**Autonomous pallet stacker forklift**

**Who needs it, and why**
- Small warehouses that move pallets between floor and low racking, one shift a day, and can't staff every truck.
- They change their layouts often, so the truck must find its way without marks or wires in the floor.

**Work**
- Payload: 1,600 kg at a load centre of 600 mm.
- Sets pallets on beams up to 2,500 mm high; the laden lift from the floor takes at most 20 s.
- Travels laden at 1.4 m/s or more.
- Works an eight-hour shift at a mean draw of 800 W, on 24 V to suit the sites' chargers, and docks and charges without help.
- Staff on foot can take over and drive it by hand.

**Must fit**
- Pallets of 1,200 x 1,000 mm, entered from the 1,000 mm side. Two openings, each 300 mm wide and 100 mm high, lie either side of a 150 mm centre block. No boards cross them at the floor.
- The same openings, or clear floor, lie under the racks.
- Length up to 2,300 mm, width 1,200 mm, height with the forks down 2,200 mm.
- Turning radius up to 1,900 mm.
- Empty mass up to 1,400 kg, for the goods lifts.

**Surroundings and safety**
- Indoors, level concrete, 5 to 40 °C.
- People walk in the same aisles. ISO 3691-4 applies. The truck must also stop when it touches someone.

**Business**
- 200 trucks a year.
- Works cost up to 25,000 euros each; tooling up to 40,000 euros in all.
- Processes and suppliers are open.

**Design reasoning**

**What the load asks**

The payload weighs 1,600 x 9.81 = 15.7 kN. Laden, the truck is about 2,800 kg. Three cases size it: full load on the forks, a laden emergency stop, and steering while standing still.

**Carrying the pallet within the length and mass**

1. *Legs under the forks, no counterweight.* With its front axle 200 mm behind the fork heels, a counterbalanced truck must resist 1,600 x 0.8 = 1,280 kg m. At 1,400 kg its centre of gravity would lie 0.91 m behind that axle, and only 0.98 m of the permitted length remains there. Legs avoid this: their bogie pivots stand 700 mm ahead of the heels, so the load's centre falls 100 mm inside the wheelbase.

2. *Forks that close over the legs.* Each fork is an 8 mm deck on two 25 mm bars, 140 mm apart inside. A 120 mm leg fits between them. The lowered fork top is at 90 mm, under the 100 mm opening. The forks span 690 mm outside and 310 mm inside. Bars of 20 mm in S355 would reach an estimated 235 MPa beside the deck's weld, a factor of 1.5 to yield; forks are asked for 3. The thicker bars raise a fork's section modulus, where the deck steps down between them, from 58,400 to 64,900 mm³: 235 x 58.4 / 64.9 = 211 MPa. Bars and deck are S690QL, preheated for welding, which gives 690 / 211 = 3.3.

3. *Solid leg roots.* A bogie carries about 8.7 kN, 780 mm ahead of the cross beam. The root is 120 x 50 mm: 8,700 x 780 / 50,000 = 136 MPa in S355. It is cut in one with the beam, so no weld lies at the greatest moment.

**Reaching 2,500 mm from under 2,200 mm**

4. *Two mast stages.* The carriage's upper rollers sit 365 mm above the fork top, so a single-stage mast would need rails of at least 2,865 mm. Here the inner mast rises 1,380 mm, and two chains move the carriage twice that, to 2,850 mm.

5. *Two hydraulic cylinders outside the rails.* They leave the middle free for chains and cable. They lift payload and carriage twice, and the inner mast once: (2 x 1,750 + 155) x 9.81 = 36 kN. Two 40 mm bores give 42.7 kN at 170 bar. Pump flow of 11 L/min raises the mast at 73 mm/s and the forks at 146 mm/s. Twin screws of this stroke would need two nuts and a drive between them, which the cost aim discourages.

6. *Chains and rollers.* Each LH1044 chain carries 8.6 kN, less than a seventh of its breaking load. The load acts 711 mm ahead of the chains, so each carriage roller takes 15.7 x 711 / 335 / 2 = 16.7 kN. On a 77.5 x 32 mm roller that is about 700 MPa of contact pressure.

**One wheel that drives and steers**

7. *A single steered drive wheel.* A differential pair needs two traction motors, brakes and controllers; the cost aim decides against it. The wheel turns 90° each way, which gives a radius of 1,710 mm. At 60° it would be about 2,050 mm, over the limit.

8. *Traction.* Rolling at 2% needs 550 N, or 63 N m at the 230 mm wheel. The 1.5 kW motor and 24:1 gearbox give 100 N m rated, 260 peak and 1.6 m/s. The motor stands still above the wheel, so its power cables don't twist.

9. *Steering.* Turning a 75 mm tread on the spot takes about 0.7 x 7,500 x 0.075 / 4 = 98 N m. A 400 W servo, 40:1 reducer and 81:18 gears give 190 N m. A crossed-roller bearing carries the gearbox.

10. *Sprung grip.* Four links guide the drive, and two springs press it down with about 6.4 kN besides its own weight. It moves 9 mm up and 7 mm down. A torsion bar joins the upper links, so that the drive can't lean. Two castors steady the rear.

**Finding the way, and stopping**

11. *Laser navigation.* The lidar window starts at 1,929 mm, above the outer rails at 1,910 mm. Reading the building needs no floor marks.

12. *Stopping.* Two scanners watch from the rear corners. The 16 N m brake gives 384 N m at the wheel, 3.3 kN of pull and 1.2 m/s²: about 1.1 m from full speed, before reaction time. The contact edge runs round the rear and along both sides to the mast; round the rear alone, it would leave almost 500 mm of each side bare. It stands 85 mm outside the posts and has 48 mm of travel. The charging contacts lie above it, so the dock must reach in over it. From a 0.2 m/s creep, braking takes 17 mm, which leaves 0.15 s for reaction. A stop opens two contactors in series.

13. *Hand driving.* A tiller with an angle sensor commands the same steering servo, so no linkage crosses the drive. Two sensors brake the truck when the arm is near either end of its tilt.

**A shift of energy**

14. *Lithium iron phosphate, 24 V, 270 Ah.* It holds 6.48 kWh; the shift needs 6.4. Lead-acid charges too slowly for short unattended stops. Copper contacts on the side stay dead until the truck has docked.

**Making 200 a year**

- Chassis, mast, carriage and forks: laser-cut, flame-cut or sawn steel, welded. Castings would need patterns. Critical bores are finished after welding.
- Pins, stubs, sheaves and cylinder ends: turned, with related seats in one chucking where possible.
- Hood, lid and apron: vacuum-formed ABS, 4 mm thick, with draft. Injection moulds this large would consume the tooling budget. Holes leave 2 mm of float for expansion; one locates the lid.
- Tiller neck and head: moulded PC-ABS. Two like halves form each, so two small moulds serve four shells.
- Tiller cowl: printed nylon, without a tool.
- Bought: motors, gearboxes, bearings, wheels, chains, pump, valves, battery, controllers and sensors.

**Cables and hoses that must move**

- The carriage has one Ethernet cable, which also brings power, over a mast pulley. Chain wear of 3% is 58 mm; its spring tensioner gives 60.
- Looms are drawn into the posts on the bench. Plug pairs under the hood let scanners, bumper and posts come off.
- The pressure hose wears a spiral guard past the battery shelf.

**Assembly and service**

1. Weld and paint the structures; fit bogies and castors.
2. Build the mast with carriage and cylinders, and crane it on.
3. Fit valves, divider and pipes.
4. Build the drive on a bench, draw its springs down with the rebound nuts, and lower it in; then fit the power unit.
5. Fit controllers, charging plate, battery and the tiller's swivel.
6. Fit the bumper, posts and control box; plug the looms.
7. Close the covers, fit the tiller arm and put the apron on last. It comes off first to reach the wheel nuts.

**Check against the brief**

| Target | Verdict |
|---|---|
| 1,600 kg at 600 mm | Lift force met: 42.7 kN against 36. Fork strength not shown: the factor of 3.3 against 3 rests on an estimated stress, which must be calculated before release; the endurance of the fork welds and stability to be tested |
| Beam at 2,500 mm | Height met: 2,850 mm. The payload may have to be derated up there; as that would miss the target, a failed tilt test must lead to a lower lift stop and ballast low in the chassis instead, as far as the beams and the mass limit allow; whether they suffice is still to be calculated. The pallet openings keep the legs from spreading, and the side plates the castors |
| Lift in 20 s | 18.9 s to full height by calculation; to be tested, as the margin is only 5% |
| 1.4 m/s laden | Met by calculation with the tiller ahead: 1.6 m/s; missed with the forks ahead, where automatic travel is held to 0.2 m/s, see below |
| Eight hours at 800 W, 24 V | To be tested; the margin is only 1%, and ageing uses it up, so a larger battery or charging stops within the shift must be worked out |
| Unattended charging, routes without marks, hand driving | Provided; to be tested |
| Pallet openings | Met: 10 mm above the lowered forks, 30 mm outside and 80 mm inside them; the legs, 120 mm wide and 85 mm high at the rollers, fit the same openings under the racks |
| Length, width, height | Met with the tiller upright: 2,075, 1,070 and 1,972 mm against 2,300, 1,200 and 2,200 |
| Turning radius | Met with the tiller upright: 1,710 mm against 1,900 |
| 1,400 kg | Met by estimate: 1,220 kg without the changes below; to be weighed with them and with any larger battery |
| 5 to 40 °C | To be tested |
| ISO 3691-4 | Missed toward the forks, as no scanner covers the floor ahead of them; the rest to be tested |
| Stop on contact | Missed at the forks, which have no contact edge; to be tested at the rear and sides |
| 200 a year | The processes suit it |
| Works cost and tooling | Not costed, so parts, labour and moulds have to be priced before release; formed covers, welded steel and the single drive help to keep both costs low |

Weak spots that must change:

- No safety scanner covers the floor ahead of the fork tips, so the safety controller holds automatic travel that way to 0.2 m/s. Safety scanners must cover it, laden too; where they can see past a pallet has to be worked out.
- The forks need contact edges at their tips and flanks. A pallet reaches past the tips, so how to sense its touch has to be worked out, and so has what fits beside the forks in the openings.

Weak spots that stay open, save the last, as the brief's floor is level:

- The mast tracks work at high contact pressure, so their wear needs a test.
- The stronger steel doesn't help the fork welds against repeated load, so their endurance needs a test, and first a calculation for the number of lifts, which must be asked of the buyer.
- The steering has no brake of its own. Whether the wheel keeps its angle through a stop without power has to be worked out; if not, the servo needs a brake.
- With the forks above about 160 mm, the inner mast hides part of the lidar's view ahead; trials at the racks must show whether the rest is enough to steer by.
- The truck is for level floors; its peak pull of 2.3 kN, less rolling drag, starts it laden on 6% at the most.

The model that follows doesn't show these changes yet. Release waits for them, and until the fork stress, the shift's energy and the costs have been worked out; a failed tilt test would hold it up too.

design.py (build123d, millimetres) builds the pieces and their assembly, and ends with product, the parts list, where each made piece names the folder of its shop programs. Part 1 of 6:

FILE: design.py
"""Autonomous pallet stacker: 1,600 kg at 600 mm, two-stage mast, one steered drive wheel, laser navigation.

x runs from the fork tips to the tiller; the charging plate is on the near (-y) side.
"""

from functools import cache
from math import acos, asin, cos, degrees, dist, hypot, pi, radians, sin, sqrt, tan

from build123d import *


X, Y, Z = Vector(1, 0, 0), Vector(0, 1, 0), Vector(0, 0, 1)
SIDES = (-1, 1)
CUT, KEEP = Mode.SUBTRACT, Mode.INTERSECT
PITCH = {3: 0.5, 4: 0.7, 5: 0.8, 6: 1, 8: 1.25, 10: 1.5, 12: 1.75, 16: 2}


def grid(us, vs):
    return [(u, v) for u in us for v in vs]


def both(size):
    return (-size, size)


def circle_of(diameter, count, start=0):
    return [(diameter / 2 * cos(a), diameter / 2 * sin(a)) for a in (radians(start + 360 * k / count) for k in range(count))]


def shifted(points, du, dv):
    return [(u + du, v + dv) for u, v in points]


# Chassis
BELLY, BEAM_TOP, BODY_TOP = 28, 78, 855
BODY_Y, SIDE_T, WALL_T = 400, 5, 10
INNER_Y = BODY_Y - SIDE_T
BEAM_X, WALL_X = 55, 205
BULKHEAD_X = 420
BAY_X, ROOM_X = WALL_X + WALL_T, BULKHEAD_X + WALL_T
BAY_L = BULKHEAD_X - BAY_X
BAY_MID = BAY_X + BAY_L / 2
STEP_X, LIP_Y = 545, 370
DECK_Z, DECK_T = 185, 15
DECK_TOP = DECK_Z + DECK_T
TAIL_X, TAIL_R, SKIRT_T = 820, 900, 8
TAIL_CENTRE = TAIL_X - TAIL_R
SILL_Z, BUMPER_Z, BUMPER_T = 47, 57, 8
BELLY_T, SHELF_Z, SHELF_T, SHELF_Y, LEDGE = 15, 150, 20, 312, 20
SHELF_SCREWS = grid(both((BAY_L - LEDGE) / 2 - 5), both(250))
COVER_RAIL_Y, COVER_POSTS_X = 328, (260, 500, 595)
SIDE_HOLES = [(178, 75), (440, 102)]
WINDOW_W, WINDOW_H = 160, 86  # in the skirt, for a spanner on the wheel nuts

# Legs and load wheels
LEG_Y, LEG_TIP, LEG_GAP, LEG_BAR_T, LEG_BOX_X = 250, -815, 90, 15, -615
LEG_ROOT_X, TENON_X, TENON_W = -245, -345, 89  # where the cross beam's solid tongues end
BOGIE_X, BOGIE_Z, TANDEM = -725, 52, 55
BOGIE_BUSH_D, PIN_GROOVE_D = 23, 17
LOAD_ROLLER_D, LOAD_ROLLER_W, ROCKER_T = 85, 70, 8
CASTOR_X, CASTOR_Y, CASTOR_D, CASTOR_H, CASTOR_TRAIL = 590, 265, 125, 165, 35
CASTOR_SCREWS = grid(both(40), both(52.5))

# Mast; heights are those of the lowered mast, and RISE is how far the inner mast stands raised
STROKE, RISE = 1380, 75
MAST_X, MAST_TOP, INNER_TOP, OUTER_TOP, INNER_FOOT = 110, 1860, 1880, 1910, 82
RAIL_CAP_T, OVERRUN = 15, 5  # at full lift the carriage stands this far under the rails' caps
RAIL_W, RAIL_H, RAIL_T = 110, 58, 16
RAIL_BACK = MAST_X + RAIL_W / 2
OUTER_Y, STAGE = 335, RAIL_H + 3
INNER_RAIL_Y, CHEEK_Y = OUTER_Y - STAGE, OUTER_Y - 2 * STAGE
MAST_ROLLERS_Z, CARRIAGE_ROLLERS_Z = (120, 510), (120, 455)  # as far apart as the rails reach at full lift
MAST_ROLLER_D, MAST_ROLLER_W, STUB_COLLAR = 77.5, 32, 5  # 720 MPa on the track at the rated load
STUB_L, SIDE_PAD_T, PAD_SHIM = STUB_COLLAR + MAST_ROLLER_W + 4.5, 2.7, 0.5  # the shim is chosen to leave 0.3 a side
TIE_H, TIE_T, TIES_Z, TIE_BOLTS = 90, 15, (220, 805), grid(both(OUTER_Y), [0])
ANCHOR_BEAM_Z, ANCHOR_BEAM_T, ANCHOR_BEAM_H = 1375, 30, 70
GUARD_Z, GUARD_Y, GUARD_SCREWS_Y, GUARD_POSTS = BODY_TOP - 20, 310, (-270, -90, 90, 270), grid(both(290), [1772])
GUARD_SCREWS = grid(GUARD_SCREWS_Y, (GUARD_Z, ANCHOR_BEAM_Z)) + GUARD_POSTS
INNER_TIE_X, INNER_TIES_Z, INNER_TIE_T = 150, (300, 1100), 10  # they pass the anchor beam with 25 for fingers
HEAD_T = 40
HEAD_Z = MAST_TOP - HEAD_T
FOOT_T, FOOT_BOLT_X = 15, 88
MAST_HEEL_W, MAST_HEEL_H, HEEL_BOLT_SINK = 35, 90, 18
HEEL_BOLTS = grid([RAIL_BACK + MAST_HEEL_W / 2], both(OUTER_Y - RAIL_H / 2))
STRAP_SCREWS = grid([92], (ANCHOR_BEAM_Z - 25, ANCHOR_BEAM_Z + 25))
CHAIN_Y, CHAIN_D, SHEAVE_D, SHEAVE_Z = 150, 15, 114, 1750
REAR_CHAIN_X = BAY_X - ANCHOR_BEAM_T / 2
SHEAVE_X, FRONT_CHAIN_X = REAR_CHAIN_X - SHEAVE_D / 2, REAR_CHAIN_X - SHEAVE_D
ANCHOR_T, ANCHOR_LIFT, ANCHOR_PIN_D, ANCHOR_PIN_Z, ANCHOR_STUD = 20, 22, 6, 30, 126
ANCHOR_D, ANCHOR_TOP, COMB_FLOOR, COMB_SLOT, LEAF_PAIR = 26, 37.9, 21, 5.2, 4.9  # for an ISO 4347 chain LH1044, laced 4 x 4; the comb ends within half a pitch of its pin

# The carriage's cable, its pulley and its tensioner
PULLEY_X, PULLEY_D, MAST_CABLE_D = 119, 116, 5.5
FRONT_CABLE_X, TENSIONER_X = PULLEY_X - PULLEY_D / 2, PULLEY_X + PULLEY_D / 2
KEEPERS = circle_of(PULLEY_D + 21, 4, 45)[:2]
TENSION_LUG_H, TENSION_HEAD_H, TAKE_UP = 40, 16, (-5, 60)
TENSION_SPRING_L, TENSION_SPRING_FREE, TENSION_SPRING_D, TENSION_SPRING_WIRE = 110, 170, 18, 1.4

# Lift cylinders; heights from the seat on the mast foot
RAM_X, RAM_Y, RAM_Z = 150, 365, BEAM_TOP + FOOT_T
BORE, BARREL_D, BASE_D, CYLINDER_HEAD_D, ROD_D = 40, 50, 54, 58, 32
BARREL_TOP, GLAND_Z, GLAND_L = 1600, 1655, 40
PORT_X, PORT_Z, PISTON_H, VENT_Z = 24, 20, 100, 14
RAM_FLOOR = GLAND_Z - GLAND_L - STROKE - PISTON_H
BASE_H, BLEED_Z = RAM_FLOOR - 8, RAM_FLOOR + 5
BLEED_X, BLEED_FACE_D, BLEED_SEAL_T = 24, 12, 1  # the flat seat of an M5 bonded seal
LEAD_IN_D, LEAD_IN_L, GLAND_THREAD_Z, OIL_SLOT_W, OIL_SLOT_H = 43.4, 6, 11, 6, 3
GUIDE_RINGS_Z, GUIDE_RING_W, GUIDE_GROOVE_D = (25, 70), 9.5, 37
DIVIDER_X, DIVIDER_H, DIVIDER_FACE, DIVIDER_Y, OUTLET_Y, VALVE_L, PIPE_X, PIPE_R = 274, 90, 24, 45, 18, 71, 368, 25
DIVIDER_SCREWS = grid([-17], both(32))

# Carriage and forks; heights from the forks' top
FORK_LOW = 90
FORK_Z = FORK_LOW + 2 * RISE
HEEL_X, FORK_L, FORK_W, FORK_H, FORK_T, FORK_BAR_T = -25, 1120, 190, 58, 8, 25
HEEL_H, HEEL_L, HEEL_R = 72, 350, 30  # the bars deepen toward the heel
TIP_X = HEEL_X - FORK_L
NOSE_X = TIP_X + 140
NOSE_T, NOSE_H, NOSE_TAIL = 8, 46, 40
CARRIAGE_X, CARRIAGE_T, CARRIAGE_Y, CARRIAGE_TOP = 25, 20, 390, 400
CARRIAGE_BACK = CARRIAGE_X + CARRIAGE_T
ANCHOR_BAR_Z, CHAIN_LINKS, CHAIN_PITCH = 115, 121, 15.875
REAR_ANCHOR_Z = ANCHOR_BEAM_Z + ANCHOR_BEAM_H / 2 + ANCHOR_LIFT
FRONT_ANCHOR_Z = 2 * (SHEAVE_Z + RISE - ANCHOR_PIN_Z) + pi * SHEAVE_D / 2 - CHAIN_LINKS * CHAIN_PITCH - REAR_ANCHOR_Z
TIP_SENSOR_X, TIP_SENSOR_SCREWS = TIP_X + 45, grid(both(12.5), [0])
CONDUIT_D, CONDUIT_L, CONDUIT_R, CONDUIT_BEND, CONDUIT_END = 6, 985, 24, 45, 18  # for a tip sensor's cable
CONDUIT_Y = LEG_Y - FORK_W / 2 + FORK_BAR_T + CONDUIT_D / 2

# Drive, steering and suspension
DRIVE_X, WHEEL_D, WHEEL_W = 580, 230, 75
HELICAL_RATIO, BEVEL_RATIO, STEER_RATIO, LAYSHAFT_Y = 4, 6, 40, 62
MODULE, GEAR_TEETH, PINION_TEETH, GEAR_W, BACKLASH = 3, 81, 18, 24, 0.2
PINION_Y = MODULE * (GEAR_TEETH + PINION_TEETH) / 2
GEAR_Z, SLEW_H, MOUNT_Z, MOUNT_T = 280, 25, 330, 20
SLEW_BORE, SLEW_RACE, SLEW_D, SLEW_SEAT = 90, 148, 210, 3
SLEW_HUB_D, SLEW_RELIEF_D, SLEW_RELIEF = 133, 164, 2  # the rings of an RU148 are flush, so each shoulder keeps off the other ring
SLEW_Z, MOUNT_TOP = MOUNT_Z + SLEW_SEAT - SLEW_H, MOUNT_Z + MOUNT_T
MOTOR_PILOT, REDUCER_PILOT, CLAMPING_HOLES = 130, 60, grid(both(95), both(120))  # the gearbox's screws go in through the motor's seat
SLEW_INNER_SCREWS, SLEW_OUTER_SCREWS, SLEW_SINK = circle_of(112, 12), circle_of(187, 12), 9  # as a crossed roller ring RU148G has them: plain holes, counterbored from opposite faces
MOTOR_SCREWS, REDUCER_SCREWS, SERVO_SCREWS = circle_of(196, 4, 45), circle_of(100, 4, 45), circle_of(76, 4, 45)
BRAKE_SCREWS, ENCODER_SCREWS, WHEEL_STUDS = circle_of(112, 3), grid([0], both(36)), circle_of(80, 5, 90)
MOTOR_D, MOTOR_H, BRAKE_H, REDUCER_H, SERVO_H = 170, 250, 48, 95, 120
# DIN 6885 keys: shaft, width, height, length, and where the middle lies along the rotor
MOTOR_KEY, BRAKE_KEY, SERVO_KEY = (19, 6, 6, 25, -40), (25, 8, 7, 20, MOTOR_H + 13), (14, 5, 5, 20, -15)
FRAME_Y, FRAME_T, LUG_T, PIVOT_LUG_T = 215, 15, 15, 20
JOURNAL_D, JOURNAL_L, JOURNAL_SINK, LINK_BUSH_D, LINK_END, LINK_W = 25, 16, 5, 28, 21, 48  # ISO 3547 bush 25 x 28
PIVOT_THREAD, PIVOT_PITCH, PIVOT_COLLAR_D, PIVOT_COLLAR_T, PIVOT_FLATS, PIVOT_HEAD_H = 14, 1.5, 36, 3, 24, 10
LINK_Y, TORSION_X, TORSION_D = FRAME_Y + JOURNAL_L / 2, 682, 30
LINK_X, LINK_L, LINKS_Z, BOUNCE = 468, 130, (390, 500), 9
PIVOTS = grid([0], (0, LINKS_Z[1] - LINKS_Z[0]))
SPRING_X, SPRING_Y, SPRING_L, SPRING_FREE, SPRING_D, SPRING_WIRE = 502, 150, 180, 228, 55, 9
REBOUND_STUD_L, REBOUND_STUD_SINK = 110, 20  # long enough for its nut to draw the free spring down
SPRING_TOP = MOUNT_TOP + SPRING_L
FRAME_BOLTS = grid(both(150), (370, 575))

# Hydraulic power unit and battery
PUMP_X, PUMP_Y, PUMP_Z, PUMP_TOP = 580, -305, 515, 310
PUMP_BRACKET_Y, PUMP_SCREWS = -250, grid(both(41), [45])  # its bolts stand above the swing arm, where a socket reaches them
BATTERY_X, BATTERY_Z, BATTERY = 318, SHELF_Z + SHELF_T, (184, 620, 560)
BATTERY_TOP, CLAMP_Y, CLAMP_HOLE, LIFTING_EYE_Y = BATTERY_Z + BATTERY[2], 120, 30, 215
CLAMP_WASHER_T, GUIDE, GUIDE_LEAD, GUIDE_Y, GUIDE_Z = 4, (30, 20, 80), 45, BATTERY[1] / 2 + 3, 380

# Covers
COVER_T, COVER_TOP = 4, 905
COVER_SLEEVE_D, COVER_HOLE, LOCATING_HOLE, COVER_WASHER_T = 9, 13, 9.5, 1.6  # plastic floats 2 each way round its sleeves; one sleeve locates the lid
HOOD_X, HOOD_CREST_Z, HOOD_R, HOOD_CROWN, HOOD_Y, HOOD_TILT = 735, 295, 3400, 9000, 368, 12
HOOD_RIM = (692, 232)
HOOD_SCREW_Z, NICHE_X, NICHE_R = 320, 712, 450  # the niche clears the tiller's foot from lock to lock
APRON_X, APRON_Z, APRON_TOP, ARCH_R = 722, 68, 302, 1000
APRON_Y, SKIRT_EAR_Z = 330, 232  # the apron slides out between the scanners; behind these, the skirt's ears close the corners
LID_X = 222
COVER_SCREWS = grid([612], (170, 698))
APRON_SCREWS_Y, APRON_SCREW_Z = both(220), 110
CHARGE_X, CHARGE_Z, CHARGE = 345, 228, (180, 150, 15)
CONTACT, CONTACT_V, PILOT, PILOT_U, CONTACT_SINK = (164, 35, 10), 48, (64, 15, 10), 45, 8
CHARGE_SCREWS, CONTACT_SCREWS, PILOT_SCREWS = grid(both(82), both(19)), grid(both(55), [0]), grid(both(15), [0])

# Tiller
TILLER_X, HINGE_Z, TILT = 775, 365, 85
SWIVEL_D, SWIVEL_H, CLEVIS_Z, CLEVIS_BASE_T = 68, 93, 318, 10
CLEVIS_BASE_D, CROWN_H, LOWER_STOP_X, STOP_T, PIVOT_BUSH_D = 114, 12, 30, 6, 14
COWL_Y, COWL_T, COWL_SCREWS = 52, 2.5, grid((-8, 18), [-32])
ZONE_SENSOR_Y, ZONE_SCREWS_Z = 24.5, (-22, -2)  # from the hinge
SWIVEL_SCREWS, ANGLE_SCREWS = circle_of(57.5, 4, 45), grid([0], both(42))
ARM_W, ARM_D, ARM_T, ARM_START, ARM_STRAIGHT, ARM_R, ARM_BEND, ARM_END = 60, 40, 1.5, 45, 340, 700, 10, 65
ARM_LUG_T, ARM_LUG_R, CLEVIS_Y, CLEVIS_T = 10, 19, 40.5, 6
GAS_Y, GAS_FOOT, GAS_HEAD = 12, (10, -15), (-9, 200)  # from the hinge
EYE_GAP, PIN_HOLE, PIN_SLEEVE_D, FINGER_HOLE, TIE_HOLE = 9, 8.1, 12, 20, 4.5  # in the arm
GAS_L = hypot(GAS_HEAD[0] - GAS_FOOT[0], GAS_HEAD[1] - GAS_FOOT[1])
NECK_H, GRIP_Y, GRIP_D, GRIP_SEAM, POD_TOP, SHELL_T = 85, 155, 34, 150, 225, 3

# Posts, control box and sensor tower
POST_X, POST_W, POST_D, POST_Z, POST_PLATE_T = 454, 70, 40, 385, 10
FOOT_X, FOOT_Z, FOOT_SCREWS = 441, 447, grid(both(64), both(55))
SLOT_W, SLOT_L = 30, 90
BOX_X, BOX_END, BOX_Z, BOX_TOP, BOX_T = 425, 736, 1327, 1607, 3
BOX_MID = (BOX_Z + BOX_TOP) / 2
BOX_SCREWS = grid([POST_X + 4], (BOX_MID - 110, BOX_MID - 70, BOX_MID + 70, BOX_MID + 110))
DOOR_Y, DOOR_T, DOOR_FOLD, DOOR_SWING, DOOR_LOCK_Y, LOCK_FLATS, LOCK_L, CAM_T = 372, 2, 12, 110, -345, 20, 18, 3
DOOR_HINGES, LEAF_W, LEAF_T, LEAF_HOLE = grid([DOOR_Y + 1], both(90)), 20, 5, 12.5
BOX_LEAF_SCREWS, DOOR_LEAF_SCREWS = ([p for place in DOOR_HINGES for p in shifted(grid([u], both(LEAF_HOLE)), *place)] for u in (LEAF_HOLE, -LEAF_HOLE))
TOWER_X, TOWER_END, TOWER_NOSE, TOWER_Y, TOWER_CHIN, TOWER_TOP, TOWER_T = 490, 612, 690, 110, 1797, 1847, 2
LIDAR_X, LIDAR_LIFT, LIDAR_PLATE_T = 548, 20, 6
LEVEL_SCREWS, LIDAR_SCREWS = grid(both(40), both(50)), grid(both(25), both(25))
CAMERA_TILT, CAMERA_KNEE, CAMERA_BRACKET_SCREWS, CAMERA_SCREWS = 50, 718, grid([672], both(18)), grid([0], both(18))
TOWER_SCREWS = shifted(LEVEL_SCREWS, LIDAR_X, 0) + CAMERA_BRACKET_SCREWS
CLINCH_HOLE, STANDOFF_D, STANDOFF_H = 6.4, 4.2, 14  # for self-clinching M5 nuts and M3 standoffs
STOP_X, STOP_Z, BUTTON_HOLE = 660, 1362, 22.5  # IEC 60947-5-1 panel holes
DISPLAY_Z, DISPLAY_SCREWS = 1480, grid(both(124), both(60))
DOOR_BUTTONS = [(290, BOX_MID), (200, BOX_MID + 40), (200, BOX_MID - 40)]
PROJECTORS = [(609, -362, -90), (609, 362, 90), (698, 0, 0)]
ANTENNA_AT, ANTENNA_H = (560, -270), 145
PROJECTOR_SCREWS, LAMPS = grid([0], both(58)), grid([660], both(290))

# Bumper and scanners
BUMPER_X, BUMPER_END, BUMPER_Y, BUMPER_R = 170, 870, 475, 60  # its arms run forward along the sides
EDGE_DEPTH, EDGE_RAIL = 60, 16  # the edge gives 48; from the 0.2 m/s that is allowed without a scanner field, the laden truck stops in 43
BUMPER_SCREWS = [(TAIL_CENTRE + sqrt((TAIL_R + 18) ** 2 - y * y), y) for y in (-290, -100, 100, 290)]
BUMPER_LUGS = grid([220], both(BODY_Y + 13))
EDGE_SCREWS = [*grid((210, 340, 480, 620, 762), both(BUMPER_Y - EDGE_RAIL / 2)), *grid([BUMPER_END - EDGE_RAIL / 2], (-320, -110, 110, 320))]
SCANNER_X, SCANNER_Y, SCANNER_GUARD_T, SCANNER_SCREWS = 808, 413, 4, grid(both(28), both(28))
SCANNER_LEAD_Y, SCANNER_LEAD_Z = 348, 120

# Electrics. A unit: length, width, height of its case; its place on the plate or in the box is (y, z)
PANEL_T, STUD_H, BAR_T = 8, 50, 4
PANEL_X = ROOM_X + PANEL_T
TRACTION_CASE, TRACTION_AT = (150, 140, 44), (0, 755)
PUMP_CASE, PUMP_AT = (100, 140, 44), (-165, 755)
STEERING_CASE, STEERING_AT = (104, 100, 40), (301, 610)
SWITCH_CASE, CONTACTOR_AT, SECOND_CONTACTOR_AT = (60, 80, 44), (150, 780), (240, 780)
FUSE_CASE, FUSE_AT = (20, 120, 44), (310, 760)
FUSE_BOX_CASE, FUSE_BOX_AT = (80, 60, 36), (175, 665)
RELAY_CASE, RELAY_AT, RESISTOR_CASE, RESISTOR_AT = (30, 30, 30), (160, 717), (50, 28, 16), (240, 717)
HORN_CASE, HORN_AT = (44, 44, 30), (305, 361)
TRACTION_STUDS = {"B+": (0, 50), "B-": (0, 10), "U": (-40, -50), "V": (0, -50), "W": (40, -50)}
PUMP_STUDS = {"B+": (0, 50), "B-": (0, 10), "M+": (-30, -25), "M-": (-30, -55)}
SWITCH_STUDS, FUSE_STUDS = {"out": (-20, 25), "in": (20, 25)}, {"out": (0, 45), "in": (0, -45)}
PANEL_UNITS = [(TRACTION_CASE, TRACTION_AT), (PUMP_CASE, PUMP_AT), (STEERING_CASE, STEERING_AT), (SWITCH_CASE, CONTACTOR_AT),
               (SWITCH_CASE, SECOND_CONTACTOR_AT), (FUSE_CASE, FUSE_AT), (FUSE_BOX_CASE, FUSE_BOX_AT), (HORN_CASE, HORN_AT), (RELAY_CASE, RELAY_AT), (RESISTOR_CASE, RESISTOR_AT)]
BOARD, BOARD_LIFT = (100, 140, 1.6), 10
BOARD_SCREWS = grid(both(44), (-64, 0, 64))
BUS_SOCKETS, OUTPUT_SOCKETS = ({f"J{first + k}": (x, 50 - 25 * k) for k in range(5)} for first, x in ((1, -32), (6, 34)))
SENSOR_SOCKET = (0, -55)
BODY_BOARD_AT, HEAD_BOARD_AT = (298, 455), (40, BOX_MID)
COMPUTER_CASE, COMPUTER_AT = (150, 180, 60), (-270, BOX_MID)
ROUTER_CASE, ROUTER_AT = (90, 150, 40), (-95, BOX_MID)
DIN_RAIL_AT, DIN_RAIL_L, DIN_RAIL_SCREWS = (230, BOX_MID), 240, grid(both(108), [0])
CONVERTER_CASE, CONVERTER_Y = (50, 120, 90), 165
SAFETY_CASE, SAFETY_Y = (110, 110, 90), 260
HEIGHT_SENSOR_AT, HEIGHT_SENSOR_CASE = (122, -90), (70, 60, 70)
TAP_FUSE_REACH, TAP_FUSE_H, TAP_FUSE_FOOT = 28, 24, 2
# On the carriage plate, with heights from the forks' top
PALLET_CAMERA_AT, PALLET_CAMERA_CASE, PALLET_CAMERA_SOCKET = (0, 25), (80, 45, 38), (-20, 0)
NODE_AT, NODE_CASE, PALLET_SENSOR_AT = (95, 55), (70, 56, 30), (-80, 22)


# ---------------------------------------------------------------- features


def at(x=0, y=0, z=0, up=Z, along=None):
    """A place: where a piece's origin lies, and which way its z (up) and x (along) point."""
    up = Vector(up).normalized()
    along = Vector(along) if along is not None else Y if abs(up.X) > 0.9 else X
    return Location(Plane((x, y, z), x_dir=along - up * along.dot(up), z_dir=up))


def across(axis, height=0):
    """The sketch plane square to an axis: (y, z) across X, (x, z) across Y, (x, y) across Z."""
    return Pos(axis * height) * Location(Plane.YZ if axis == X else Plane.XZ if axis == Y else Plane.XY)


def outline(*corners):
    """A polygon; a third number rounds that corner."""
    with BuildSketch() as sketch:
        Polygon(*[corner[:2] for corner in corners], align=None)
        for u, v, *radius in corners:
            if radius and radius[0]:
                fillet(sketch.vertices().sort_by_distance((u, v, 0))[0], radius[0])
    return sketch.sketch


def oblong(u0, u1, v0, v1, radius=0):
    return outline((u0, v0, radius), (u1, v0, radius), (u1, v1, radius), (u0, v1, radius))


def mirrored(*half):
    """An outline that is symmetric about v = 0."""
    return outline(*[(u, -v, *r) for u, v, *r in half], *reversed(half))


def slot(u, v, width, length):
    with BuildSketch() as sketch:
        with Locations((u, v)):
            SlotOverall(length, width, rotation=90)
    return sketch.sketch


def folded(thickness, radius, *points):
    """The section of bent sheet: one face runs through the points, and the metal lies on its left."""
    points = [Vector(p) for p in points]
    ways = [(b - a).normalized() for a, b in zip(points, points[1:])]
    face, back = [], []
    for point, before, after in zip(points, [ways[0], *ways], [*ways, ways[-1]]):
        turn = before.cross(after).Z
        other = point + Z.cross(before + after) * (thickness / (1 + before.dot(after)))
        radii = (0, 0) if abs(turn) < 1e-9 else (radius + thickness, radius) if turn > 0 else (radius, radius + thickness)
        face.append((point.X, point.Y, radii[0]))
        back.append((other.X, other.Y, radii[1]))
    return outline(*face, *reversed(back))


def pad(sketch, axis, start, end, mode=Mode.ADD):
    extrude(across(axis, start) * sketch, amount=end - start, dir=axis, mode=mode)


def block(x0, x1, y0, y1, z0, z1, radius=0, mode=Mode.ADD):
    pad(oblong(x0, x1, y0, y1, radius), Z, z0, z1, mode)


def discs(diameter, points):
    with BuildSketch() as sketch:
        with Locations(*points):
            Circle(diameter / 2)
    return sketch.sketch


def boss(diameter, axis, start, end, points=((0, 0),), mode=Mode.ADD):
    pad(discs(diameter, points), axis, start, end, mode)


def holes(diameter, axis, start, end, points=((0, 0),)):
    boss(diameter, axis, start, end, points, CUT)


def hexagon(flats):
    with BuildSketch() as sketch:
        RegularPolygon(flats / 2, 6, major_radius=False)
    return sketch.sketch


def turned(*corners, place=Location(), mode=Mode.ADD):
    """A profile of (diameter, z) revolved about z."""
    section = place * (Plane.XZ * outline(*[(d / 2, *rest) for d, *rest in corners]))
    revolve(section, Axis.Z.located(place), mode=mode)


def blind_threads(size, depth, places, pitch=None, drilled=None):
    """Tapped holes that run down from each place, with the tap drill's run-out and point."""
    pitch = pitch or PITCH[size]
    core, drilled = size - pitch, drilled or depth + 3 * pitch
    for place in places:
        turned((0, 0), (size, 0), (size, -depth), (core, -depth), (core, -drilled), (0, -drilled - 0.3 * core), place=place, mode=CUT)


def key_floor(shaft, height):
    """How far from the axis a DIN 6885 key lies in its seat."""
    return shaft / 2 - (height + 1) / 2


def keyseat(shaft, width, height, length, z):
    pad(slot(0, z, width - 0.02, length - 0.02), X, key_floor(shaft, height), shaft, CUT)


def keyway(key, z0, z1):
    shaft, width, height, *_ = key
    block(0, key_floor(shaft, height) + height + 0.3, -width / 2 - 0.015, width / 2 + 0.015, z0, z1, mode=CUT)


def path_through(radius, *points):
    with BuildLine() as line:
        FilletPolyline(*points, radius=radius)
    return line.wire()


def swept(sketch, path, x_dir, mode=Mode.ADD):
    sweep(Plane(path @ 0, x_dir=x_dir, z_dir=path % 0) * sketch, path, mode=mode)


def lofted(*rows):
    """A smooth body through rounded sections: z, depth in x, width in y, corner radius. Its flanks have draft from x = 0."""
    loft([Pos(0, 0, z) * mirrored((-d / 2, w / 2 - d / 50, r), (0, w / 2), (d / 2, w / 2 - d / 50, r)) for z, d, w, r in rows])


def gear_outline(teeth):
    """Involute spur teeth, 20 degrees, with a tooth on +x."""
    pitch_r = MODULE * teeth / 2
    base, root, tip = pitch_r * cos(radians(20)), pitch_r - 1.25 * MODULE, pitch_r + MODULE
    involute = lambda r: tan(acos(base / r)) - acos(base / r) if r > base else 0
    half = lambda r: (pi * MODULE / 2 - BACKLASH) / (2 * pitch_r) + involute(pitch_r) - involute(r)
    point = lambda r, k, side: (r * cos(2 * pi * k / teeth + side * half(r)), r * sin(2 * pi * k / teeth + side * half(r)))
    start = max(base, root)
    radii = [start + (tip - start) * share for share in (0, 0.1, 0.3, 0.6, 1)]
    with BuildSketch() as sketch:
        with BuildLine():
            with BuildLine(mode=Mode.PRIVATE) as tooth:
                for side in SIDES:
                    Spline(*[point(r, 0, side) for r in radii])
                    if root < base:
                        Line(point(root, 0, side), point(base, 0, side))
                RadiusArc(point(tip, 0, 1), point(tip, 0, -1), tip)
                RadiusArc(point(root, 1, -1), point(root, 0, 1), root)
            add([edge.rotate(Axis.Z, 360 * k / teeth) for k in range(teeth) for edge in tooth.edges()])
        make_face()
    return sketch.sketch


# ---------------------------------------------------------------- standard parts


@cache
def make_screw(standard, size, length):
    with BuildPart() as screw:
        lead = 0.8 * size if standard == "TAPPING" else min(0.6, 0.12 * size)
        turned((0, 0), (size, 0), (size, lead - length), (max(1, size - 2 * lead), -length), (0, -length))
        if standard == "ISO4762":
            head, key = {3: (5.5, 2.5), 4: (7, 3), 5: (8.5, 4), 6: (10, 5), 8: (13, 6), 10: (16, 8), 12: (18, 10), 16: (24, 14)}[size]
            turned((0, 0), (head, 0), (head, 0.9 * size), (head - 0.2 * size, size), (0, size))
            pad(hexagon(key), Z, 0.45 * size, size, CUT)
        elif standard == "ISO4017":
            flats, height = {6: (10, 4), 8: (13, 5.3), 10: (16, 6.4), 12: (18, 7.5), 16: (24, 10)}[size]
            pad(hexagon(flats), Z, 0, height)
        elif standard == "ISO4026":
            pad(hexagon(size / 2), Z, -0.39 * length, 0, CUT)
        elif standard == "ISO10642":
            turned((0, 0), (2.24 * size, 0), (size, -0.62 * size), (0, -0.62 * size))
            pad(hexagon(0.625 * size), Z, -0.44 * size, 0, CUT)
        elif standard == "TAPPING":
            turned((0, 0), (1.9 * size, 0), (1.9 * size, 0.48 * size), (1.27 * size, 0.83 * size), (0, 0.83 * size))
            pad(hexagon(0.6 * size), Z, 0.4 * size, size, CUT)
        else:
            head, height = {4: 7.6, 5: 9.5, 6: 10.5, 8: 14, 10: 17.5}[size], 0.55 * size
            turned((0, 0), (head, 0), (head, 0.15 * height), (0.85 * head, 0.55 * height), (0.42 * head, height), (0, height))
            pad(hexagon(0.6 * size), Z, 0.4 * height, height, CUT)
    return screw.part


@cache
def make_nut(size):
    flats, height = {5: (8, 6.2), 10: (16, 11.4), 12: (18, 10.8), 16: (24, 14.8), 22: (27, 6)}[size]
    with BuildPart() as nut:
        pad(hexagon(flats), Z, 0, height)
        holes(size, Z, 0, height)
    return nut.part


def make_clinch_nut():
    with BuildPart() as nut:
        turned((5, -0.9), (CLINCH_HOLE, -0.9), (CLINCH_HOLE, 0), (8.7, 0), (8.7, 2), (5, 2))
    return nut.part


def make_clinch_stud():
    with BuildPart() as stud:
        turned((0, 0), (5, 0), (5, 14.4), (3.8, 15), (0, 15))
    return stud.part


def make_key(shaft, width, height, length, z):
    """Origin as its rotor's."""
    with BuildPart() as key:
        pad(slot(0, z, width, length), X, key_floor(shaft, height), key_floor(shaft, height) + height)
    return key.part


@cache
def make_ring(bore, outside, width):
    """A washer, seal, bush, spacer or bearing ring."""
    with BuildPart() as ring:
        turned((bore, 0), (outside, 0), (outside, width), (bore, width))
    return ring.part


@cache
def make_circlip(groove, outside, thickness):
    with BuildPart() as clip:
        add(make_ring(groove, outside, thickness))
        gap = min(2, 0.4 * groove)
        block(0, outside, -gap, gap, 0, thickness, mode=CUT)
    return clip.part


@cache
def make_shoulder_screw(shoulder, length, size, thread_length):
    with BuildPart() as screw:
        head, height, tip = 1.5 * shoulder, 0.7 * shoulder, -length - thread_length
        turned((0, tip), (size, tip), (size, -length), (shoulder - 0.05, -length), (shoulder - 0.05, 0), (head, 0), (head, height - 1), (head - 2, height), (0, height))
        pad(hexagon(shoulder / 2), Z, height / 2, height, CUT)
    return screw.part


# ---------------------------------------------------------------- chassis


def ears(case):
    """Where the fixing screws of an electric unit sit."""
    length, width, _ = case
    return grid(both(length / 2 + 7), both(width / 2 - 10) if width > 80 else [0])


def turned_ears(case):
    return [(v, u) for u, v in ears(case)]


BEAM_SCREWS, BEAM_CLAMPING_HOLES = shifted(turned_ears(HEIGHT_SENSOR_CASE), *HEIGHT_SENSOR_AT), grid((90, 180), both(235))
BULKHEAD_WAYS, DECK_WAYS = [(PUMP_Y - 35, PUMP_Z + 35), (-270, 780), (345, 290)], [(122, -338), (122, 338), (150, 190)]  # for hose and cables
WALL_WAY, COUPLER_AT, BULKHEAD_COUPLER_AT, BATTERY_WAY, BATTERY_SLOT = (140, 108), (185, 108), (335, 236), (366, 755), (36, 110)
PANEL_SCREWS = [(-215, 630), (-95, 815), (97, 815), (130, 625), (355, 542), (255, 355), (355, 355)]


def make_cross_beam():
    """The legs' roots are cut in one with it, so that no weld lies where they bend most."""
    with BuildPart() as beam:
        top, root, half = BEAM_TOP - BELLY, LEG_ROOT_X - BEAM_X, LEG_GAP / 2 + LEG_BAR_T
        flank = [(0, half, 20), (root, half), (root, TENON_W / 2, 1.5), (TENON_X - BEAM_X, TENON_W / 2)]
        tongue = [*((u, LEG_Y - v, *r) for u, v, *r in flank), *((u, LEG_Y + v, *r) for u, v, *r in reversed(flank))]
        pad(mirrored((WALL_X - BEAM_X, INNER_Y), (0, INNER_Y, 10), *reversed(tongue)), Z, 0, top)
        holes(6.6, Z, 0, top, shifted(BEAM_CLAMPING_HOLES, -BEAM_X, 0))
        blind_threads(16, 30, [at(FOOT_BOLT_X - BEAM_X, y, top) for y in both(RAM_Y)])
        holes(17.5, Z, 0, top, shifted(HEEL_BOLTS, -BEAM_X, 0))
        holes(26, Z, 0, HEEL_BOLT_SINK, shifted(HEEL_BOLTS, -BEAM_X, 0))
        blind_threads(5, 10, [at(x - BEAM_X, y, top) for x, y in BEAM_SCREWS])
    return beam.part


def make_leg_bar():
    """Origin on the bogie's pivot."""
    with BuildPart() as bar:
        low, high, tip = BELLY - BOGIE_Z, BEAM_TOP - BOGIE_Z, LEG_TIP - BOGIE_X
        pad(outline((tip, low, 10), (LEG_ROOT_X - BOGIE_X, low), (LEG_ROOT_X - BOGIE_X, high), (tip + 50, high, 40), (tip, high - 16, 14)), Y, -LEG_BAR_T / 2, LEG_BAR_T / 2)
        holes(20, Y, -LEG_BAR_T, LEG_BAR_T)
        holes(6, Z, 0, high)
    return bar.part


def make_leg_plate():
    with BuildPart() as plate:
        block(0, TENON_X - LEG_BOX_X, -LEG_GAP / 2, LEG_GAP / 2, 0, WALL_T)
    return plate.part


def make_front_wall():
    with BuildPart() as wall:
        pad(oblong(-INNER_Y, INNER_Y, BELLY, BODY_TOP), X, 0, WALL_T)
        holes(13.5, X, 0, WALL_T, [p for z in TIES_Z for p in shifted(TIE_BOLTS, 0, z)])
        holes(6, X, 0, WALL_T, grid(GUARD_SCREWS_Y, [GUARD_Z]))
        holes(36, X, 0, WALL_T, [*grid(both(RAM_Y), [RAM_Z + PORT_Z]), WALL_WAY])
        holes(16, X, 0, WALL_T, [COUPLER_AT])
    return wall.part


def make_bulkhead():
    with BuildPart() as wall:
        pad(oblong(-INNER_Y, INNER_Y, BELLY, BODY_TOP - LEDGE), X, 0, WALL_T)
        holes(13.5, X, 0, WALL_T, FRAME_BOLTS)
        holes(6, X, 0, WALL_T, PANEL_SCREWS)
        holes(8, X, 0, WALL_T, grid(both(CLAMP_Y), [BATTERY_TOP + CLAMP_HOLE]))
        holes(44, X, 0, WALL_T, BULKHEAD_WAYS)
        holes(16, X, 0, WALL_T, [BULKHEAD_COUPLER_AT])
        pad(slot(*BATTERY_WAY, *BATTERY_SLOT), X, 0, WALL_T, CUT)
        pad(slot(-INNER_Y, CHARGE_Z, 16, 70), X, 0, WALL_T, CUT)  # clears the charging block's screws
    return wall.part


def make_belly_plate():
    with BuildPart() as plate:
        block(-BAY_L / 2, BAY_L / 2, -INNER_Y, INNER_Y, 0, BELLY_T)
        holes(8, Z, 0, BELLY_T, shifted(DIVIDER_SCREWS, DIVIDER_X - BAY_MID, 0))
    return plate.part


def make_ledge():
    with BuildPart() as ledge:
        block(0, 30, -SHELF_Y, SHELF_Y, -LEDGE, 0)
        holes(8, Z, -LEDGE, 0, [(BAY_L / 2 + u, v) for u, v in SHELF_SCREWS if u < 0])
    return ledge.part


def make_battery_shelf():
    with BuildPart() as shelf:
        block(1 - BAY_L / 2, BAY_L / 2 - 1, -SHELF_Y, SHELF_Y, -SHELF_T, 0, 12)
        for u, v in SHELF_SCREWS:
            turned((0, 0), (18, 0), (9, -4.5), (9, -SHELF_T), (0, -SHELF_T), place=at(u, v), mode=CUT)
    return shelf.part


@cache
def make_far_side_plate():
    """Origin on the outer face; the joggle carries the lip behind the side cover."""
    with BuildPart() as side:
        step = LIP_Y + SIDE_T - BODY_Y
        pad(folded(SIDE_T, 5, (730, step), (STEP_X - step, step), (STEP_X, 0), (135, 0)), Z, BELLY, BODY_TOP)
        pad(outline((135, BELLY), (728, BELLY), (728, DECK_TOP + 15), (640, DECK_TOP + 15, 10), (640, 800), (605, BODY_TOP), (135, BODY_TOP, 15)), Y, step - SIDE_T, 0, KEEP)
        holes(11, Y, -SIDE_T, 0, shifted(FOOT_SCREWS, FOOT_X, FOOT_Z))
        holes(10, Y, -SIDE_T, 0, SIDE_HOLES)
        holes(5, Y, step - SIDE_T, step, COVER_SCREWS)
        pad(slot(POST_X, FOOT_Z, SLOT_W, SLOT_L), Y, -SIDE_T, 0, CUT)
        pad(oblong(295, 347, 824, 834, 4), Y, -SIDE_T, 0, CUT)
    return side.part


def make_near_side_plate():
    with BuildPart() as side:
        mirror(make_far_side_plate(), Plane.XZ)
        pad(oblong(CHARGE_X - 70, CHARGE_X + 70, CHARGE_Z - 66, CHARGE_Z + 66, 8), Y, 0, SIDE_T, CUT)
        holes(5, Y, 0, SIDE_T, shifted(CHARGE_SCREWS, CHARGE_X, CHARGE_Z))
    return side.part


def make_post_pad():
    with BuildPart() as strip:
        pad(oblong(-15, 15, -75, 75), Y, -6, 6)
        holes(10, Y, -6, 6, [(0, v) for _, v in FOOT_SCREWS[:2]])
    return strip.part


SKIRT_R = TAIL_R - COVER_T


def make_deck():
    """Origin on the steering axis."""
    with BuildPart() as deck:
        front, step = ROOM_X - DRIVE_X, STEP_X - DRIVE_X - 6
        pad(mirrored((front, INNER_Y), (step, INNER_Y), (step + INNER_Y - LIP_Y, LIP_Y), (TAIL_X - DRIVE_X, LIP_Y)), Z, 0, DECK_T)
        boss(2 * (SKIRT_R - SKIRT_T), Z, 0, DECK_T, [(TAIL_CENTRE - DRIVE_X, 0)], KEEP)
        pad(mirrored((front, 148), (148, 148, 140)), Z, 0, DECK_T, CUT)
        holes(10, Z, 0, DECK_T, [p for y in both(CASTOR_Y) for p in shifted(CASTOR_SCREWS, CASTOR_X - DRIVE_X, y)])
        holes(38, Z, 0, DECK_T, [(TILLER_X - DRIVE_X, 0)])
        holes(5.5, Z, 0, DECK_T, shifted(SWIVEL_SCREWS, TILLER_X - DRIVE_X, 0))
        holes(4, Z, 0, DECK_T, shifted(ANGLE_SCREWS, TILLER_X - DRIVE_X, 0))
        holes(30, Z, 0, DECK_T, DECK_WAYS)
    return deck.part


def make_skirt():
    """Origin at the middle of the outer face's lower edge."""
    with BuildPart() as skirt:
        sweep_angle, between_ears = (2 * degrees(asin(y / SKIRT_R)) for y in (LIP_Y - 2, APRON_Y + 4))
        centre = Axis((-SKIRT_R, 0, 0), Z)
        revolve((Plane.XZ * oblong(-SKIRT_T, 0, 0, SKIRT_EAR_Z - BUMPER_Z)).rotate(centre, -sweep_angle / 2), centre, sweep_angle)
        revolve((Plane.XZ * oblong(-2 * SKIRT_T, SKIRT_T, DECK_TOP - BUMPER_Z, SKIRT_EAR_Z)).rotate(centre, -between_ears / 2), centre, between_ears, mode=CUT)
        window, axle = degrees(WINDOW_W / SKIRT_R), WHEEL_D / 2 - BUMPER_Z
        revolve((Plane.XZ * oblong(-2 * SKIRT_T, SKIRT_T, axle - WINDOW_H / 2, axle + WINDOW_H / 2)).rotate(centre, -window / 2), centre, window, mode=CUT)
        fillet([edge for edge in skirt.edges(Select.LAST) if edge.length < 2 * SKIRT_T], 20)
        for y in APRON_SCREWS_Y:
            with Locations(Pos(COVER_T - TAIL_X, 0, -BUMPER_Z) * on_apron(y)):
                Cylinder(3, 40, mode=CUT)
        for y in both(SCANNER_LEAD_Y):
            with Locations(Pos(COVER_T - TAIL_X, 0, -BUMPER_Z) * on_apron(y, SCANNER_LEAD_Z)):
                Cylinder(11, 40, mode=CUT)
    return skirt.part


def on_apron(y, z=APRON_SCREW_Z):
    reach = sqrt(TAIL_R ** 2 - y * y)
    return at(TAIL_CENTRE + reach, y, z, up=(reach, y, 0))


def make_sill():
    with BuildPart() as sill:
        top = BUMPER_Z - SILL_Z
        boss(2 * (TAIL_R + 30), Z, 0, top, [(-TAIL_R, 0)])
        holes(2 * (TAIL_R - 30), Z, 0, top, [(-TAIL_R, 0)])
        block(-200, 100, -LIP_Y, LIP_Y, 0, top, mode=KEEP)
        holes(8, Z, 0, top, shifted(BUMPER_SCREWS, -TAIL_X, 0))
    return sill.part


def make_bumper_lug():
    """Carries the front end of a bumper arm; origin on the side plate's outer face."""
    with BuildPart() as lug:
        top = BUMPER_Z - SILL_Z
        block(-20, 20, 0, 26, 0, top)
        holes(8, Z, 0, top, [(0, BUMPER_LUGS[1][1] - BODY_Y)])
    return lug.part


def make_pump_bracket():
    with BuildPart() as bracket:
        pad(outline((ROOM_X - PUMP_X, 15), (60, 15, 6), (60, 65, 6), (-30, 65, 30), (ROOM_X - PUMP_X, 125)), Y, 0, 6)
        holes(11, Y, 0, 6, PUMP_SCREWS)
    return bracket.part


def make_cover_rail():
    with BuildPart() as rail:
        block(0, COVER_POSTS_X[-1] + 15 - BAY_X, -LEDGE / 2, LEDGE / 2, -LEDGE, 0)
    return rail.part


COVER_POST_H = COVER_TOP - COVER_T - BODY_TOP


def make_cover_post():
    with BuildPart() as post:
        boss(20, Z, -COVER_POST_H, 0)
        blind_threads(6, 12, [at()])
    return post.part


def make_hood_stay():
    """Stands on the deck and reaches over the apron; origin behind the hood, on its screw."""
    with BuildPart() as stay:
        foot, lean = DECK_TOP - HOOD_SCREW_Z, (HOOD_SCREW_Z - HOOD_CREST_Z) / HOOD_R
        pad(outline((-30, foot), (-10, foot), (-10, -15, 4), (15 * lean, -15), (-15 * lean, 15), (-30, 15, 8)), Y, -10, 10)
        blind_threads(6, 12, [at(up=(1, 0, lean))])
    return stay.part


# ---------------------------------------------------------------- load wheels and castors

AXLE_DROP = LOAD_ROLLER_D / 2 - BOGIE_Z
ROCKER_Y = LOAD_ROLLER_W / 2 + 1


def make_rocker():
    with BuildPart() as rocker:
        end = TANDEM + 20
        pad(outline((-end, AXLE_DROP - 19, 15), (end, AXLE_DROP - 19, 15), (end, AXLE_DROP + 16, 15), (0, 24, 60), (-end, AXLE_DROP + 16, 15)), Y, -ROCKER_T / 2, ROCKER_T / 2)
        holes(BOGIE_BUSH_D, Y, -ROCKER_T, ROCKER_T)
        holes(16, Y, -ROCKER_T, ROCKER_T, grid(both(TANDEM), [AXLE_DROP]))
    return rocker.part


def make_roller_axle():
    with BuildPart() as axle:
        end = ROCKER_Y + ROCKER_T
        half = [(20.01, ROCKER_Y - 0.5), (19, ROCKER_Y), (16.03, ROCKER_Y), (16.03, end - 0.5), (15, end), (0, end)]
        turned(*[(d, -z) for d, z in reversed(half)], *half)
    return axle.part


def make_bogie_pin():
    """A set screw stands in each of its grooves."""
    with BuildPart() as pin:
        end, screw = LEG_GAP / 2 + LEG_BAR_T, (LEG_GAP + LEG_BAR_T) / 2
        half = [(19.97, screw - 3.2), (PIN_GROOVE_D, screw - 3.2), (PIN_GROOVE_D, screw + 3.2), (19.97, screw + 3.2), (19.97, end - 1), (18, end), (0, end)]
        turned(*[(d, -z) for d, z in reversed(half)], *half)
    return pin.part


def make_load_roller():
    with BuildPart() as roller:
        end = LOAD_ROLLER_W / 2
        half = [(LOAD_ROLLER_D, end, 4), (46.99, end), (46.99, end - 14), (41, end - 14)]
        turned(*[(d, -z, *r) for d, z, *r in reversed(half)], *half)
    return roller.part


def make_castor_shim():
    with BuildPart() as shim:
        block(-58, 58, -70, 70, 0, DECK_Z - CASTOR_H, 10)
        holes(11, Z, 0, DECK_Z - CASTOR_H, CASTOR_SCREWS)
    return shim.part


def make_castor_plate():
    with BuildPart() as plate:
        block(-55, 55, -67.5, 67.5, -8, 0, 10)
        turned((0, -8), (86, -8), (86, -16), (30, -16), (30, -28), (44, -28), (44, -33), (0, -33))
        holes(11, Z, -8, 0, CASTOR_SCREWS)
    return plate.part


def make_castor_fork():
    with BuildPart() as fork:
        axle = CASTOR_D / 2 - CASTOR_H
        turned((30.1, -16.05), (90, -16.05), (90, -27.95), (30.1, -27.95))
        for y in (-32, 26):
            pad(outline((-30, -27), (CASTOR_TRAIL - 12, axle - 18, 12), (CASTOR_TRAIL + 20, axle - 18, 12), (30, -27)), Y, y, y + 6)
        boss(20, Y, -36, 36, [(CASTOR_TRAIL, axle)])
    return fork.part


def make_castor_wheel():
    with BuildPart() as wheel:
        half = [(CASTOR_D, 25, 6), (95, 25), (90, 12), (50, 12), (45, 25.9), (20.1, 25.9)]
        turned(*[(d, -z, *r) for d, z, *r in reversed(half)], *half)
    return wheel.part


# ---------------------------------------------------------------- mast


def rail_section():
    """A channel with its back on y = 0, open toward -y."""
    half, gap = RAIL_W / 2, RAIL_W / 2 - RAIL_T
    return outline((-half, 0), (-half, -RAIL_H), (-gap, -RAIL_H), (-gap, -RAIL_T), (gap, -RAIL_T), (gap, -RAIL_H), (half, -RAIL_H), (half, 0))


@cache
def make_far_outer_rail():
    with BuildPart() as rail:
        pad(rail_section(), Z, 0, OUTER_TOP - BEAM_TOP)
        holes(8, Y, -RAIL_T, 0, shifted(STRAP_SCREWS, -MAST_X, -BEAM_TOP))
    return rail.part


def make_near_outer_rail():
    with BuildPart() as rail:
        mirror(make_far_outer_rail(), Plane.YZ)
    return rail.part


def make_inner_rail():
    with BuildPart() as rail:
        pad(rail_section(), Z, 0, INNER_TOP - INNER_FOOT)
        holes(25, Y, -RAIL_T, 0, [(0, z - INNER_FOOT) for z in MAST_ROLLERS_Z])
    return rail.part


def make_rail_cap():
    """Closes an inner rail; its tongue stops the carriage's cheek while the rollers are still wholly in the rail. Origin as the rail's section."""
    with BuildPart() as cap:
        half, back, tongue = (RAIL_W - RAIL_T) / 2, -RAIL_T / 2, -STAGE - CARRIAGE_T
        pad(outline((-half, back, 5), (-half, -RAIL_H), (-5, -RAIL_H, 2), (-5, tongue, 5), (half, tongue, 5), (half, back, 5)), Z, -RAIL_CAP_T / 2, RAIL_CAP_T / 2)
    return cap.part


def make_mast_tie():
    with BuildPart() as tie:
        block(-TIE_T, 0, -360, 360, -TIE_H / 2, TIE_H / 2)
        holes(12, X, -TIE_T, 0, TIE_BOLTS)
    return tie.part

def make_tie_block():
    with BuildPart() as spacer:
        block(0, WALL_X - TIE_T - RAIL_BACK, -15, 15, -TIE_H / 2, TIE_H / 2)
    return spacer.part


def make_mast_foot():
    """Origin on the cylinder's axis; it passes the side plate with 5 to spare."""
    with BuildPart() as foot:
        block(MAST_X - RAIL_W / 2 - RAM_X, 35, OUTER_Y - RAM_Y, BARREL_D / 2, 0, FOOT_T, 4)
        holes(20, Z, 0, FOOT_T)
        holes(17.5, Z, 0, FOOT_T, [(FOOT_BOLT_X - RAM_X, 0)])
    return foot.part


def make_mast_heel():
    """Behind each outer rail; its bolt takes the load's moment straight into the cross beam."""
    with BuildPart() as heel:
        half = MAST_HEEL_W / 2
        block(-half, half, -half, half, 0, MAST_HEEL_H)
        blind_threads(16, 30, [at(up=-Z)])
    return heel.part


def make_anchor_beam():
    """The outer mast's upper tie, which holds the chains' fixed ends."""
    with BuildPart() as beam:
        block(-ANCHOR_BEAM_T / 2, ANCHOR_BEAM_T / 2, -OUTER_Y, OUTER_Y, -ANCHOR_BEAM_H / 2, ANCHOR_BEAM_H / 2)
        holes(17, Z, -ANCHOR_BEAM_H, ANCHOR_BEAM_H, grid([0], both(CHAIN_Y)))
        blind_threads(6, 12, [at(ANCHOR_BEAM_T / 2, y, up=X) for y in GUARD_SCREWS_Y])
    return beam.part


def make_beam_block():
    with BuildPart() as spacer:
        block(0, BAY_X - ANCHOR_BEAM_T - RAIL_BACK, -15, 15, -ANCHOR_BEAM_H / 2, ANCHOR_BEAM_H / 2)
    return spacer.part


def make_inner_tie():
    with BuildPart() as tie:
        block(0, INNER_TIE_T, RAIL_H - INNER_RAIL_Y, INNER_RAIL_Y - RAIL_H, -50, 50)
    return tie.part


def make_head_plate():
    """Joins the inner rails' backs, and reaches round the outer rails to the rods. Origin between the rods."""
    with BuildPart() as head:
        back, tongue = RAIL_BACK - RAM_X, CHEEK_Y - CARRIAGE_T - 7
        pad(mirrored((-55, tongue, 8), (back, tongue), (back, INNER_RAIL_Y - 2), (back + 6, INNER_RAIL_Y + 2), (back + 6, OUTER_Y + 6), (-25, OUTER_Y + 6, 8),
                     (-25, RAM_Y + 27, 20), (60, RAM_Y + 27, 30), (115, 240, 100)), Z, 0, HEAD_T)
        for y in both(RAM_Y):
            turned((0, HEAD_T), (27, HEAD_T), (13.5, HEAD_T - 6.75), (13.5, 0), (0, 0), place=at(0, y), mode=CUT)
    return head.part


def make_roller_stub():
    """Origin on the face that it is welded to; DIN 471 groove."""
    with BuildPart() as stub:
        clip = STUB_COLLAR + MAST_ROLLER_W
        turned((0, -10), (23, -10), (24.9, -9), (24.9, 0), (44, 0), (44, STUB_COLLAR), (35.01, STUB_COLLAR), (35.01, clip), (33, clip), (33, clip + 1.6),
               (35.01, clip + 1.6), (35.01, STUB_L - 0.5), (34, STUB_L), (0, STUB_L))
        turned((0, STUB_L), (12, STUB_L), (12, clip - 10), (0, clip - 13.6), mode=CUT)
    return stub.part


def make_side_pad():
    with BuildPart() as side_pad:
        turned((0, -10), (11, -10), (12.1, -9), (12.1, 0), (30, 0), (30, SIDE_PAD_T - 1), (28, SIDE_PAD_T), (0, SIDE_PAD_T))
    return side_pad.part


def make_sheave_cheek():
    with BuildPart() as cheek:
        top = HEAD_Z - SHEAVE_Z
        pad(outline((-42, top), (-30, -30, 25), (30, -30, 25), (42, top)), Y, -5, 5)
        holes(25, Y, -5, 5)
    return cheek.part


SHEAVE_GAP, SHEAVE_BEARING_W = 38, 25.4


def make_sheave():
    with BuildPart() as sheave:
        tread, seat = SHEAVE_D - CHAIN_D, SHEAVE_BEARING_W / 2
        turned((56, -17), (115, -17), (116, -16.5), (116, -13), (tread, -13), (tread, 13), (116, 13), (116, 16.5), (115, 17), (63, 17), (61.99, 16.5), (61.99, -seat), (56, -seat))
    return sheave.part


def make_sheave_spacer():
    with BuildPart() as spacer:
        width = (SHEAVE_GAP - SHEAVE_BEARING_W) / 2 - 0.1
        turned((25.2, 0), (33, 0), (33, width), (25.2, width))
    return spacer.part


def make_sheave_pin():
    """Origin under the head; DIN 471 groove."""
    with BuildPart() as pin:
        grip = SHEAVE_GAP + 20.2
        turned((0, -4), (31, -4), (32, -3.5), (32, 0), (24.98, 0), (24.98, grip), (23.9, grip), (23.9, grip + 1.3), (24.98, grip + 1.3), (24.98, grip + 4), (23, grip + 5), (0, grip + 5))
    return pin.part


def make_chain_anchor():
    """Origin at the shoulder between comb and M16 stud; the pin works in four shear planes."""
    with BuildPart() as anchor:
        turned((0, -ANCHOR_STUD), (13, -ANCHOR_STUD), (16, 1.5 - ANCHOR_STUD), (16, -4), (13, -4), (13, 0), (ANCHOR_D, 0), (ANCHOR_D, ANCHOR_TOP - 1), (ANCHOR_D - 2, ANCHOR_TOP), (0, ANCHOR_TOP))
        for y in both(LEAF_PAIR):
            block(-ANCHOR_D, ANCHOR_D, y - COMB_SLOT / 2, y + COMB_SLOT / 2, COMB_FLOOR, ANCHOR_TOP, mode=CUT)
        holes(ANCHOR_PIN_D, Y, -20, 20, [(0, ANCHOR_PIN_Z)])
    return anchor.part


CHAIN_END_L = 3 * CHAIN_PITCH
